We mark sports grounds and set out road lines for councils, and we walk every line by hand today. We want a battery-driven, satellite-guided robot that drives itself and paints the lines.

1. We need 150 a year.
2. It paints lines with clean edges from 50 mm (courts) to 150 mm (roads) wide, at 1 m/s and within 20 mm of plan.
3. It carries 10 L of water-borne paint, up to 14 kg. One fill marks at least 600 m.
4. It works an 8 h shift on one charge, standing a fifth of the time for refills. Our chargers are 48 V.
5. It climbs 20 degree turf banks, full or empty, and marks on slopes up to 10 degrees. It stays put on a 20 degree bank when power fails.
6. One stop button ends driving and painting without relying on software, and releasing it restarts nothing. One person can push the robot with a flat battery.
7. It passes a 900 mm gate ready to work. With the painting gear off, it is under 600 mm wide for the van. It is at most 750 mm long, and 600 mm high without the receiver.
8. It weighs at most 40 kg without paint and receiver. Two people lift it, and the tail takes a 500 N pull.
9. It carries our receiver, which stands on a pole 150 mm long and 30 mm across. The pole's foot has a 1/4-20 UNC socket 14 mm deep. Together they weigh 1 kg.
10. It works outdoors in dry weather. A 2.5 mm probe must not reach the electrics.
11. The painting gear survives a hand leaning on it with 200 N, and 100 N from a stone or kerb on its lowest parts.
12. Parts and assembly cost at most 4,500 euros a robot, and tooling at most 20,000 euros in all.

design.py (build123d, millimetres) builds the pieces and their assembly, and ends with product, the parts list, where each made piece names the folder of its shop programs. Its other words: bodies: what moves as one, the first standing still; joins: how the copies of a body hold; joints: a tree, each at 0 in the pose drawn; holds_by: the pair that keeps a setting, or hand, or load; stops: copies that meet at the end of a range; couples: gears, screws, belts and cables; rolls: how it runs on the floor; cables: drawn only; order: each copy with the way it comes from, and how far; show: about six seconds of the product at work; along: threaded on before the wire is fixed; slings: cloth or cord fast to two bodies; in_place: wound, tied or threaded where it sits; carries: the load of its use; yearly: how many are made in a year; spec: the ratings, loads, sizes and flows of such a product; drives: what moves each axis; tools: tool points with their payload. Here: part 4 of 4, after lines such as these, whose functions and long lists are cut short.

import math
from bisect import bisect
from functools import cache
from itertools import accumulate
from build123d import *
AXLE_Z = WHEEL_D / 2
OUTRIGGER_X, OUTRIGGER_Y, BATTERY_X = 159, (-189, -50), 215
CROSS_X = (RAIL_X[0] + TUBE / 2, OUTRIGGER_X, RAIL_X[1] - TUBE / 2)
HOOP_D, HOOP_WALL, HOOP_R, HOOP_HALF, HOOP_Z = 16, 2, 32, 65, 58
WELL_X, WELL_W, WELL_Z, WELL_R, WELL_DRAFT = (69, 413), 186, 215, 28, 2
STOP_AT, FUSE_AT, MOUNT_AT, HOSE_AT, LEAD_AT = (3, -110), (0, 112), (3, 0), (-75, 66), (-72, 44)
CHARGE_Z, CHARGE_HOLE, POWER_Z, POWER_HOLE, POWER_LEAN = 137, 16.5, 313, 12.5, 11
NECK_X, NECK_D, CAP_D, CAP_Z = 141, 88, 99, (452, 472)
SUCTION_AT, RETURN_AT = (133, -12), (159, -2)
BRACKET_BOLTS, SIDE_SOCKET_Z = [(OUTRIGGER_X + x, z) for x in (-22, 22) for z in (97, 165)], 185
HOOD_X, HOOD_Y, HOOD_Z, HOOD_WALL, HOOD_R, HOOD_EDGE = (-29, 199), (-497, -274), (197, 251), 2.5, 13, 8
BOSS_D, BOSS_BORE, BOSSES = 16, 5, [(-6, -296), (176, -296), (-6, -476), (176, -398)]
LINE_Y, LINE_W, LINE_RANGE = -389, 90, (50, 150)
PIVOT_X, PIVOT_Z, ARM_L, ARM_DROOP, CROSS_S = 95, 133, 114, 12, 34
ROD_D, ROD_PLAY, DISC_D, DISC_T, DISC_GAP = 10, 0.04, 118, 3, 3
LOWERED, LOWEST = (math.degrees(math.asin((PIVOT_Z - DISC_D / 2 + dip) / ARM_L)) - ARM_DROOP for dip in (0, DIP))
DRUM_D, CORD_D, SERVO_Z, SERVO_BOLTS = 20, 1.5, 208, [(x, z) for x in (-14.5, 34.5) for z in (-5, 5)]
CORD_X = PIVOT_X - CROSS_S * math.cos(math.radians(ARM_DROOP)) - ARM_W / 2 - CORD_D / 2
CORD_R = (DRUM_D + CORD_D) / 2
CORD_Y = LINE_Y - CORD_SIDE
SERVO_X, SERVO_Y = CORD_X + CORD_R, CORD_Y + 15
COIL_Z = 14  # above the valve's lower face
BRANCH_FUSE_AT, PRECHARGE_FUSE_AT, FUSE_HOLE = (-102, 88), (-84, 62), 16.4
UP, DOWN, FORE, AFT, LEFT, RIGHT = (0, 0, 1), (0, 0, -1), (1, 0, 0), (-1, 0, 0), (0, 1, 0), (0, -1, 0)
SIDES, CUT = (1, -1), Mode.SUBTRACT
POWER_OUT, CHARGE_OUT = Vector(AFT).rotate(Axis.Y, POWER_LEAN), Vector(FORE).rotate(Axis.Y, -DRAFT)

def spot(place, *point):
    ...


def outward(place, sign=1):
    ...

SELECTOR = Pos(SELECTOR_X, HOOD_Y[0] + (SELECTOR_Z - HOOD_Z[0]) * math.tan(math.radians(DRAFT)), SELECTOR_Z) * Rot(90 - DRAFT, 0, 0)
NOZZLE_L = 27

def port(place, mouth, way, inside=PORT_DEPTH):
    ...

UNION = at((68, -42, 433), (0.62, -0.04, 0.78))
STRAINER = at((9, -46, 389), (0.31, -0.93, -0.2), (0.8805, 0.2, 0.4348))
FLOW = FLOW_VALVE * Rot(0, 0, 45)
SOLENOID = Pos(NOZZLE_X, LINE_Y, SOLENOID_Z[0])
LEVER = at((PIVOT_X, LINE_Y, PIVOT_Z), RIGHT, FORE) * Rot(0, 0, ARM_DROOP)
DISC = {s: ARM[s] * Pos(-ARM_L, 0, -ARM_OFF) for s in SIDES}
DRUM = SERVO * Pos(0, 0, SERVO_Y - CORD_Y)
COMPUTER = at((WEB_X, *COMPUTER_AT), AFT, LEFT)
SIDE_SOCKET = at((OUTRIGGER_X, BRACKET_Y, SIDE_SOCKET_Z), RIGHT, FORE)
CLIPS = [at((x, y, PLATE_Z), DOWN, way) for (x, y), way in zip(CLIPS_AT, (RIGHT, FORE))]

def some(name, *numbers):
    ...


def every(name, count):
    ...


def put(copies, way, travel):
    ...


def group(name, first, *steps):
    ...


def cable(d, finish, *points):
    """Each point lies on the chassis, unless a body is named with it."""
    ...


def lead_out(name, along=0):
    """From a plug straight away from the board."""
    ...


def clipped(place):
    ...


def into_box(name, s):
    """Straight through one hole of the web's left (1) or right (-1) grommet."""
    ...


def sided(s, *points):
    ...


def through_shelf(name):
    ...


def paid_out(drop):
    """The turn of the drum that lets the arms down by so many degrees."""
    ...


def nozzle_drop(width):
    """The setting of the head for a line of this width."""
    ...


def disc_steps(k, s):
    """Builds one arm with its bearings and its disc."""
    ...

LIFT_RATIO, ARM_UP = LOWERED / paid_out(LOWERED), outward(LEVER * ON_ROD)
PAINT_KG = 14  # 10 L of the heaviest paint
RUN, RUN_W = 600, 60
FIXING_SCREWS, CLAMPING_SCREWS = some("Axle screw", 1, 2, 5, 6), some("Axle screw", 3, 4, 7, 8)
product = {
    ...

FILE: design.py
    # It climbs 20 degrees, and marks across and down slopes to 12. It reverses at 0.3 m/s, and ramps at 0.5 m/s2, or 0.15 above 12 degrees.
    # The computer caps the sum of both wheels' torques at nine tenths of what lifts the nose, from the pitch and the paint that it has counted:
    # empty, with the receiver, 31 N m on the flat and 23.8 on 20 degrees, where the climb on turf asks 21.3; full, 44 there, against 28.9.
    # The right wheel takes 17 of that, an eighth over its rating for the length of a bank. If the caster is kicked up all the same, the inertial unit
    # cuts the torque and the tail hoop lands after 26 degrees; the robot balances at 56 or more, so it falls back on its caster even on the steepest slope.
    "drives": [
        *({"joint": f"{side} drive", "by": [f"Motor stator-{k}", f"Motor rotor-{k}"], "rated": 15, "peak": 35, "speed": round(math.degrees(1000 / AXLE_Z)), "brake": True}
          for k, side in ((1, "left"), (2, "right"))),
        {"joint": "disc lift", "by": ["Servo case-1", "Servo shaft-1"], "rated": 1, "peak": 3.4, "speed": 300},
    ],
    "tools": [{"on": "Paint can-1", "at": [sum(WELL_X) / 2, 0, WELL_Z + 100], "payload_kg": PAINT_KG}, {"on": "Nozzle-1", "at": spot(SOLENOID, 0, 0, -NOZZLE_L), "payload_kg": 0}],
    "carries": [{"on": ["Paint can-1"], "newtons": round(9.81 * PAINT_KG)}],
    # Rails:  48 V, 30 A from the battery through the fuse. The contactor passes it to the servo driver, the 6.3 A fuse to the converter, which the power button turns on.
    #         12 V, 15 A from the converter to the control board; 7.3 A with the pump at full load and the servo stalled.
    #         12 V logic behind a 1.5 A fuse, a diode and its own capacitor: the computer, 0.8 A with the receiver, and the board's 3.3 V.
    #         12 V armed, behind the board's stop relay: pump (3.15 A fuse), side unit (3.15 A), brakes, driver enable and precharge relay (2 A).
    # Stop button: its closed contact (1 A fuse) feeds the contactor's coil and the stop relay, and the board reads it. Pressed, it cuts the driver's 48 V and its enable,
    #         the lift servo, the pump and the spray valve, and the brakes close, all without firmware. The relay holds itself, and stays off until it is armed anew.
    # Precharge: once armed, the board charges the driver through 27 ohm, 2 A at most; the thin lead to the contactor's output has its own 1 A fuse at that end.
    #         The board reads pack and bus. At 90% (an idling driver reaches 92% at 39 V) it closes the contactor, opens the precharge relay and only then enables the driver.
    #         After 1 s without that, on a driver fault or with CAN lost, it drops precharge, enable, contactor and stop relay.
    #         A bus that stays up after a stop shows a welded contactor, and the board doesn't arm.
    # Hub motors with their encoders: the servo driver, 8.3 A each at 400 W, by the leads through their shafts.
    # Brakes, 0.5 A each to lift and half that to hold: the board's brake output, by a pair beside each motor lead. Without power they hold 32 N m; 20 degrees with a full can ask 22.
    #         Their hand releases' switches: the servo driver, by the motor leads; it gives no torque while a lever is down.
    # Pump 1.4 A at 3 bar: the board's pump output, ramped up and limited to 2.5 A by its shunt and amplifier. Of its 1.2 L/min the nozzle takes 0.8 and the regulator spills the rest,
    #         so its switch never trips. Its suction line loses 0.25 bar with paint of 50 mPa s, and 0.5 bar with 100.
    # Spray valve 0.4 A and lift servo 2.7 A stalled: the board's side output, through the side socket.
    # Servo driver and computer: CAN from the board. Receiver: the computer, by the lead on the deck. Charging: socket, plug and coupler to the battery's fused port.
    "cables": [
        *(cable(7, "black rubber", *sided(s, (0, 80, 124.5), (1, 66, 124.5), (16, 47, 123), (42, 49, 121), (67, 67, 132), (82, 80, 158), (81, 89, 187), (60, 99, 205)),
                *into_box("motor", s), *sided(s, (-4, 87, 203), (-13, 66, 199), (-14, 53, 199))) for s in SIDES),
        cable(4, "red rubber", (164, 64, 129), (128, 67, 133), (103, 80, 163), (88, 95, 197), (60, 104, 215), *into_box("outer", 1), (4, 109, 230), (0, 112, 250), (0, 112, 263)),
        cable(4, "red rubber", (-7, 112, 270), (-19, 111, 266), (-31, 100, 255), (-33, 92, 241), (-33, 92, 230)),
        cable(4, "red rubber", (-51, 92, 230), (-51, 89, 241), (-57, 77, 246), (-65, 69, 233), (-67, 69, 212), (-66, 62, 201), (-66, 53, 199)),
        cable(4, "black rubber", (164, 56, 129), (124, 58, 134), (98, 69, 166), (84, 82, 199), (58, 95, 214), *into_box("inner", 1), (-8, 78, 217), (-34, 68, 212), (-50, 64, 202), (-54, 53, 199)),
        cable(4, "red rubber", (-33, 94, 228), (-38, 104, 238), (-58, 109, 246), (-84, 101, 245), (-99, 90, 235), (*BRANCH_FUSE_AT, 224)),
        cable(4, "red rubber", (-52, 94, 228), (-58, 96, 236), (-72, 87, 242), (-82, 68, 237), (*PRECHARGE_FUSE_AT, 224)),
        cable(3, "red rubber", (-102, 81, 216), (-103, 66, 220), (-102, 40, 224), (-98, -30, 226), (-91, -56, 216), (-88, -64, 203), (-88, -71, 200)),
        cable(3, "black rubber", (-60, 53, 202), (-60, 60, 206), (-60, 61, 217), (-63, 48, 224), (-72, 0, 224), (-80, -50, 220), (-80, -62, 204), (-80, -71, 198)),
        # with slack to draw the tail cover 100 back and unplug the power button
        cable(3.5, "grey rubber", (-70, -71, 206), (-71, -60, 214), (-64, -52, 242), (-42, -44, 268), (-18, -40, 285), *through_shelf("power"), (-16, -41, 320), (-30, -47, 321),
              (-50, -66, 303), (-66, -56, 295), (-62, -24, 299), (-74, -3, 304), (-97, 0, 308)),
        cable(5, "black rubber", (-44, -71, 200), (-43, -61, 208), (-32, -52, 224), *lead_out("supply")[::-1]),
        cable(2.5, "red rubber", *lead_out("precharge", 2.5), (-30, 4, 233), (-70, 30, 232), (-104, 52, 229), (-107, 72, 221), (-105, 81.5, 218)),
        cable(2.5, "orange rubber", *lead_out("precharge", -2.5), (-22, 6, 240), (-40, 22, 247), (-64, 36, 242), (-81, 43, 229), (-84, 48, 221), (-84, 55, 219)),
        cable(4, "yellow rubber", *lead_out("stop", 2.5), (-25, -50, 238), (-27, -76, 245), (-14, -102, 250), (1, -109, 259), (3, -110, 269)),
        cable(4, "blue rubber", *lead_out("stop", -2.5), (-28, -26, 238), (-38, 10, 241), (-41, 50, 230), (-42, 66, 219), (-42, 75, 217)),
        *(cable(2.5, "brown rubber", *lead_out("brakes", -1.5 * s), *bay, (-2, s * 97, 209), *into_box("brake", s)[::-1],
                *sided(s, (63, 105, 207), (86, 93, 188), (88, 82, 157), (71, 68, 128), (43, 49, 115.5), (16, 47, 117.5), (1, 66, 119.3), (0, 80, 119.3)))
          for s, bay in ((1, [(-22, -12, 224), (-22, 40, 221), (-14, 70, 212)]), (-1, [(-20, -38, 222), (-16, -68, 212)]))),
        cable(5, "black rubber", *lead_out("pump"), (-24, -72, 225), (-20, -90, 219), (-2, -96, 217), *into_box("inner", -1)[::-1], (58, -88, 210), (76, -62, 192), (79, -42, 165), (74, -26, 146), (70, -12, 142)),
        cable(6, "black rubber", *lead_out("side"), (-24, -83, 230), (-31, -99, 229), (-19, -114, 224), (2, -110, 218), *into_box("outer", -1)[::-1], (70, -110, 212), (110, -108, 195), (140, -114, 191),
              (157, -138, 188), (OUTRIGGER_X, -165, SIDE_SOCKET_Z), tuple(spot(SIDE_SOCKET, 0, 0, -18))),
        cable(3.5, "grey rubber", *lead_out("driver"), (-32, -20, 231), (-52, -46, 229), (-58, -62, 214), (-58, -58, 203), (-58, -51, 201)),
        cable(4, "grey rubber", *lead_out("computer"), (-24, 20, 238), (-27, 34, 253), (-18, 42, 260), tuple(spot(COMPUTER, -18, 0, 33))),
        cable(4.5, "black rubber", tuple(spot(COMPUTER, 18, 0, 33)), (-15, 78, 261), (-25, 68, 269), (-22, 52, 281), (-13, 45, 290), *through_shelf("receiver"), (-16, 44, 320), (-27, 44, 323),
              (-41, 44, 316), (-56, 44, 309), (-68, 44, 314), (*LEAD_AT, 325), (*LEAD_AT, 330), (*LEAD_AT, 335), (-67, 49, 346), (-52, 60, 345), (-28, 74, 338), (-6, 75.4, 334.5)),
        cable(5, "black rubber", (448, 0, CHARGE_Z), (436, 8, 139), (431, 36, 146), (428, 72, 156), (412, 97, 160), (388, 96, 160), (378, 82, 160), (378, 72, 160)),
        cable(5, "black rubber", (378, 28, 160), (375, 14, 162), (358, 8, 170), (335, 16, 186), (312, 22, 191), (285, 23, 191), (260, 23, 191)),
        cable(4, "black rubber", tuple(spot(SIDE_SOCKET, 0, 0, 42)), (157, -266, 187), (140, -296, 197), (116, -318, 205), (92, -321, 208), (82, SERVO_Y + 40, 208)),
        # from the second clip on, the valve's lead is a coiled one that follows the head
        cable(4, "grey rubber", tuple(spot(SIDE_SOCKET, 0, 0, 42)), (158, -268, 184), (138, -302, 190), (108, -309, 213), *clipped(CLIPS[0]), (24, -314, 226), (8, -332, 226),
              *clipped(CLIPS[1]), (-3, LINE_Y + 8, 219), (-15, LINE_Y + 3, 200), ("spray head", (-28, LINE_Y, 176)), ("spray head", tuple(spot(SOLENOID, -36, 0, COIL_Z + 20.5)))),
        {"d": CORD_D, "finish": "stainless steel", "through": [*(["winch", *port(DRUM * Rot(0, 0, a) * Pos(CORD_R, 0, 0), (0, 0, 0), LEFT)[:2]] for a in (-90, -25, 40)),
                                                               ["chassis", [CORD_X, CORD_Y, SERVO_Z], DOWN], ["lever", [CORD_X, CORD_Y, spot(LEVER, -CROSS_S, 0, 0).Z], DOWN]]},
    ],
    "order": [
        {"put": ["Rail-1"]}, put(every("Cross member", 3), UP, 40), put("Rail-2", RIGHT, 40), put([*every("Axle pad", 2), "Caster pad-1", "Outrigger-1", "Tail hoop-1", "Nose handle-1"], DOWN, 40), put("Outrigger plate-1", RIGHT, 30),
        put(every("Tray nut", 8), UP, 20), put(every("Cradle nut", 4) + ["Hose nut-1"], DOWN, 20), put(every("Bay nut", 2), AFT, 20),
        *(put(some("Tail nut", 2 * k - 1, 2 * k), (0, s, 0), 20) for k, s in zip((1, 2), SIDES)),
        put(every("Axle dowel", 4), DOWN, 20), put(every("Bracket dowel", 2), RIGHT, 20), put("Charge coupler-1", UP, 15), put("Clip screw-1", UP, 20),
        put("Hose clip-1", DOWN, 15), put("Rail clip screw-1", DOWN, 25), put("Hose clip-2", LEFT, 15), put("Plate clip screw-1", LEFT, 15),
        put(every("Axle block", 2), DOWN, 40), put(FIXING_SCREWS, DOWN, 60),
        *(put([f"Motor stator-{k}", f"Motor rotor-{k}", f"Release lever-{k}"], (0, s, 0), 100) for k, s in zip((1, 2), SIDES)),
        put(CLAMPING_SCREWS + every("Axle set screw", 2), DOWN, 60),
        put(["Caster plate-1", "Caster fork-1"], DOWN, 40), put(every("Caster screw", 4), DOWN, 110),
        put(["Caster tyre-1", "Caster hub-1", "Caster sleeve-1"], DOWN, 110), put("Caster bolt-1", LEFT, 80), put("Caster nut-1", RIGHT, 25),
        group("tray", "Tray-1", put(every("Tray stud", 8) + ["Branch fuse holder-1", "Precharge fuse holder-1"], DOWN, 50), put(every("Pump stud", 4) + some("Panel nut", 4, 5), UP, 50),
              put(["Motor driver-1", "Converter-1", "Contactor-1"], UP, 30), put(every("Driver nut", 4) + every("Unit nut", 4), UP, 60)),
        put("@tray", UP, 100), put("Pump-1", DOWN, 90), put(every("Pump washer", 4), DOWN, 80), put(every("Pump nut", 4), DOWN, 80),
        group("board cover", "Board cover-1", put("Light pipe-1", AFT, 25)),
        group("bulkhead", "Bulkhead-1", put("Clinch nut-1", DOWN, 15), put(every("Shelf grommet", 2), UP, 20),
              put(every("Standoff", 5) + every("Computer stud", 2) + ["Cable grommet-1"], FORE, 20), put("Cable grommet-2", AFT, 20),
              put(["Control board-1", "Computer-1"], AFT, 80), put(every("Cover post", 5) + every("Computer nut", 2), AFT, 70),
              put("@board cover", AFT, 70), put(every("Cover screw", 5), AFT, 40), put(["Stop guard-1", "Fuse holder-1"], UP, 60), put("Stop button-1", UP, 100),
              put(["Stop nut-1", "Panel nut-1"], DOWN, 50)),
        put("@bulkhead", UP, 80), put("Hose grommet-1", UP, 15), put("Can tray-1", UP, 50), put(every("Well nut", 4), UP, 20), put(every("Tray screw", 4) + every("Can tray screw", 4), UP, 30),
        put("Bay cover-1", AFT, 200), put(every("Bay screw", 2), AFT, 25),
        put("Battery pad-1", DOWN, 60), put("Battery-1", DOWN, 140), put("Battery cradle-1", DOWN, 90), put(every("Cradle screw", 4), DOWN, 90),
        put("Side socket-1", RIGHT, 30), put("Panel nut-2", LEFT, 20),
        group("shell", "Shell-1", put("Charge socket-1", CHARGE_OUT, 25), put("Panel nut-3", -CHARGE_OUT, 20), put(["Deck grommet-1", "Lead grommet-1"], UP, 15)),
        put("@shell", UP, 320), put(every("Well washer", 4), UP, 120), put(every("Well screw", 4), UP, 120), put("Charge plug-1", LEFT, 12),
        put("Mount base-1", UP, 40), put("Mount body-1", UP, 20), put("Mount screw-1", UP, 70), put("Receiver pin-1", UP, 20), put("Pin screw-1", AFT, 25),
        put(["Receiver plug-1", "Plug boot-1"], UP, 30),
        put("Paint can-1", UP, 130),
        group("cap", "Can cap-1", put("Cap elbow-1", UP, 20), put("Elbow nut-1", DOWN, 25), put("Dip tube-1", DOWN, 40), put("Dip clamp-1", DOWN, 240)),
        put("@cap", UP, 250),
        {"put": ["Cap hose-1"], "in_place": "threaded"}, put("Hose union-1", outward(UNION, -1), 16),
        {"put": ["Strainer hose-1"], "in_place": "threaded"}, put(["Strainer body-1", "Strainer mesh-1", "Strainer cap-1"], port(STRAINER, (0, 0, 0), AFT)[1], 16),
        # a hand leads the hose over the shelf from the rear, and into the pump through the wheel arch; the tail cover then slides in under the shell, and is the service hatch
        {"put": ["Suction hose-1"], "in_place": "threaded"},
        group("tail", "Tail cover-1", put("Power button-1", POWER_OUT, 35), put("Button nut-1", -POWER_OUT, 25)),
        put("@tail", AFT, 300), put(every("Tail spacer", 4), DOWN, 30),
        *(put(some(name, 2 * k - 1, 2 * k), (0, s, 0), 32) for name in ("Tail washer", "Tail screw") for k, s in zip((1, 2), SIDES)),

        *(step for k, s in zip((1, 2), SIDES) for step in (put(f"Drive wheel-{k}", (0, s, 0), 50), *(put(some(name, *range(4 * k - 3, 4 * k + 1)), (0, s, 0), 45) for name in ("Wheel sleeve", "Wheel screw")))),
        *(disc_steps(k, s) for k, s in zip((1, 2), SIDES)),
        *(group(f"post {k}", f"Post-{k}", put(f"Pivot bush-{k}", (0, s, 0), 15), put(f"Post dowel-{k}", UP, 15)) for k, s in zip((1, 2), SIDES)),
        group("discs", "Lever-1", put(["Pivot rod-1", "Cross rod-1"], RIGHT, 120), put(["Lever set screw-1", "Lever nut-1"], ARM_UP, 15), put("Lever screw-1", ARM_UP, 20),
              *(put(copy, (0, -s, 0), 110) for k, s in zip((1, 2), SIDES) for copy in (f"Stop sleeve-{k}", f"@arm {k}", f"@post {k}")), put(every("Width screw", 2), ARM_UP, 15)),
        group("lift", "Servo bracket-1", put(every("Servo bracket stud", 2), DOWN, 20), put(["Servo case-1", "Servo shaft-1"], DOWN, 30), put(every("Servo screw", 4), RIGHT, 35), put("Cord drum-1", RIGHT, 30), put("Drum screw-1", DOWN, 15)),
        group("head", "Valve block-1", put("Stem-1", UP, 25), put("Stem screw-1", FORE, 15), put(["Solenoid valve-1", "Solenoid coil-1"], AFT, 20), put(every("Valve screw", 2), FORE, 35),
              put("Nozzle-1", DOWN, 20), put("Hose fitting-1", UP, 20), put("Stem clamp-1", UP, 90), put("Thumb screw-1", FORE, 20)),
        group("hood", "Hood-1", put(every("Hood boss", 4), DOWN, 60), put(every("Hood insert", 4), DOWN, 60)),
        group("side unit", "Side bracket-1", put(["Side arm-1", "Valve ear-1"], RIGHT, 30), put("Side plate-1", UP, 30), put("Skid-1", DOWN, 30),
              put(every("Cable clip", 2), DOWN, 15), put(some("Clip screw", 2, 3), DOWN, 20), put("@lift", DOWN, 50), put("@head", DOWN, 50), put("@discs", DOWN, 130),
              put(every("Servo bracket nut", 2) + every("Clamp screw", 2) + every("Post screw", 4), UP, 25), put("@hood", UP, 70), put(every("Hood screw", 4), DOWN, 20),
              {"put": ["Selector body-1", "Selector plug-1"], "path": [[28 * v for v in outward(SELECTOR, -1)], [0, 0, -160]]},
              put("Selector nut-1", outward(SELECTOR), 25), put("Selector handle-1", outward(SELECTOR), 20),
              put(["Flow valve-1", "Flow stem-1"], outward(FLOW, -1), 30), put("Flow nut-1", outward(FLOW), 25), put("Flow knob-1", outward(FLOW), 20),
              {"put": ["Feed hose-1", "Spray hose-1", "Selector hose-1"], "in_place": "threaded"}, put("Return tee-1", LEFT, 14), {"put": ["Spill hose-1"], "in_place": "threaded"}),
        put("@side unit", RIGHT, 60), put(every("Bracket screw", 4), RIGHT, 25), put("Side plug-1", RIGHT, 15),
        {"put": ["Pressure hose-1", "Return hose-1"], "in_place": "threaded"},
    ],
    "show": [
        {"move": {"select": 180, "outer width": (RUN_W - LINE_W) / 2, "inner width": (RUN_W - LINE_W) / 2}, "seconds": 0.8},
        {"move": {"select": 0, "flow": 180, "nozzle height": nozzle_drop(RUN_W)}, "seconds": 0.7}, {"move": {"disc lift": paid_out(LOWERED), "caster swivel": 180}, "seconds": 1},
        {"move": {"roll": RUN, "outer disc roll": math.degrees(2 * RUN / DISC_D), "inner disc roll": math.degrees(2 * RUN / DISC_D)}, "seconds": 2.5, "steady": True},
        {"move": {"disc lift": 0}, "seconds": 1},
    ],
    "spec": {
        "grams": 37700,
        "volts": 48, "watts": 79, "run_hours": 8, "ip": 30, "mates": [["Receiver pin-1", "1/4-20"]],
        # a hand leans on the hood, a stone strikes a disc's rim or the nozzle, and the whole robot is lifted by its hoop
        "loads": [{"on": "Hood-1", "newtons": 200, "way": DOWN, "at": [*BOSSES[2], HOOD_Z[1]]}, {"on": "Disc-1", "newtons": 100, "way": LEFT, "at": spot(DISC[1], 0, -DISC_D / 2, DISC_T)},
                  {"on": "Nozzle-1", "newtons": 100, "way": AFT}, {"on": "Tail hoop-1", "newtons": 500, "way": UP, "at": [CROSS_X[0], 0, HOOP_Z - HOOP_D / 2]}],
        "flows": [{"of": "water", "bar": 5, "in": [*SUCTION_AT, WELL_Z + 15], "out": out, "open": {"select": turn}, "shut": {"select": 180 - turn}, "bore": 4}
                  for turn, out in ((0, spot(SOLENOID, 0, 0, -20)), (180, [*RETURN_AT, CAP_Z[1] - 30]))],
    },
}
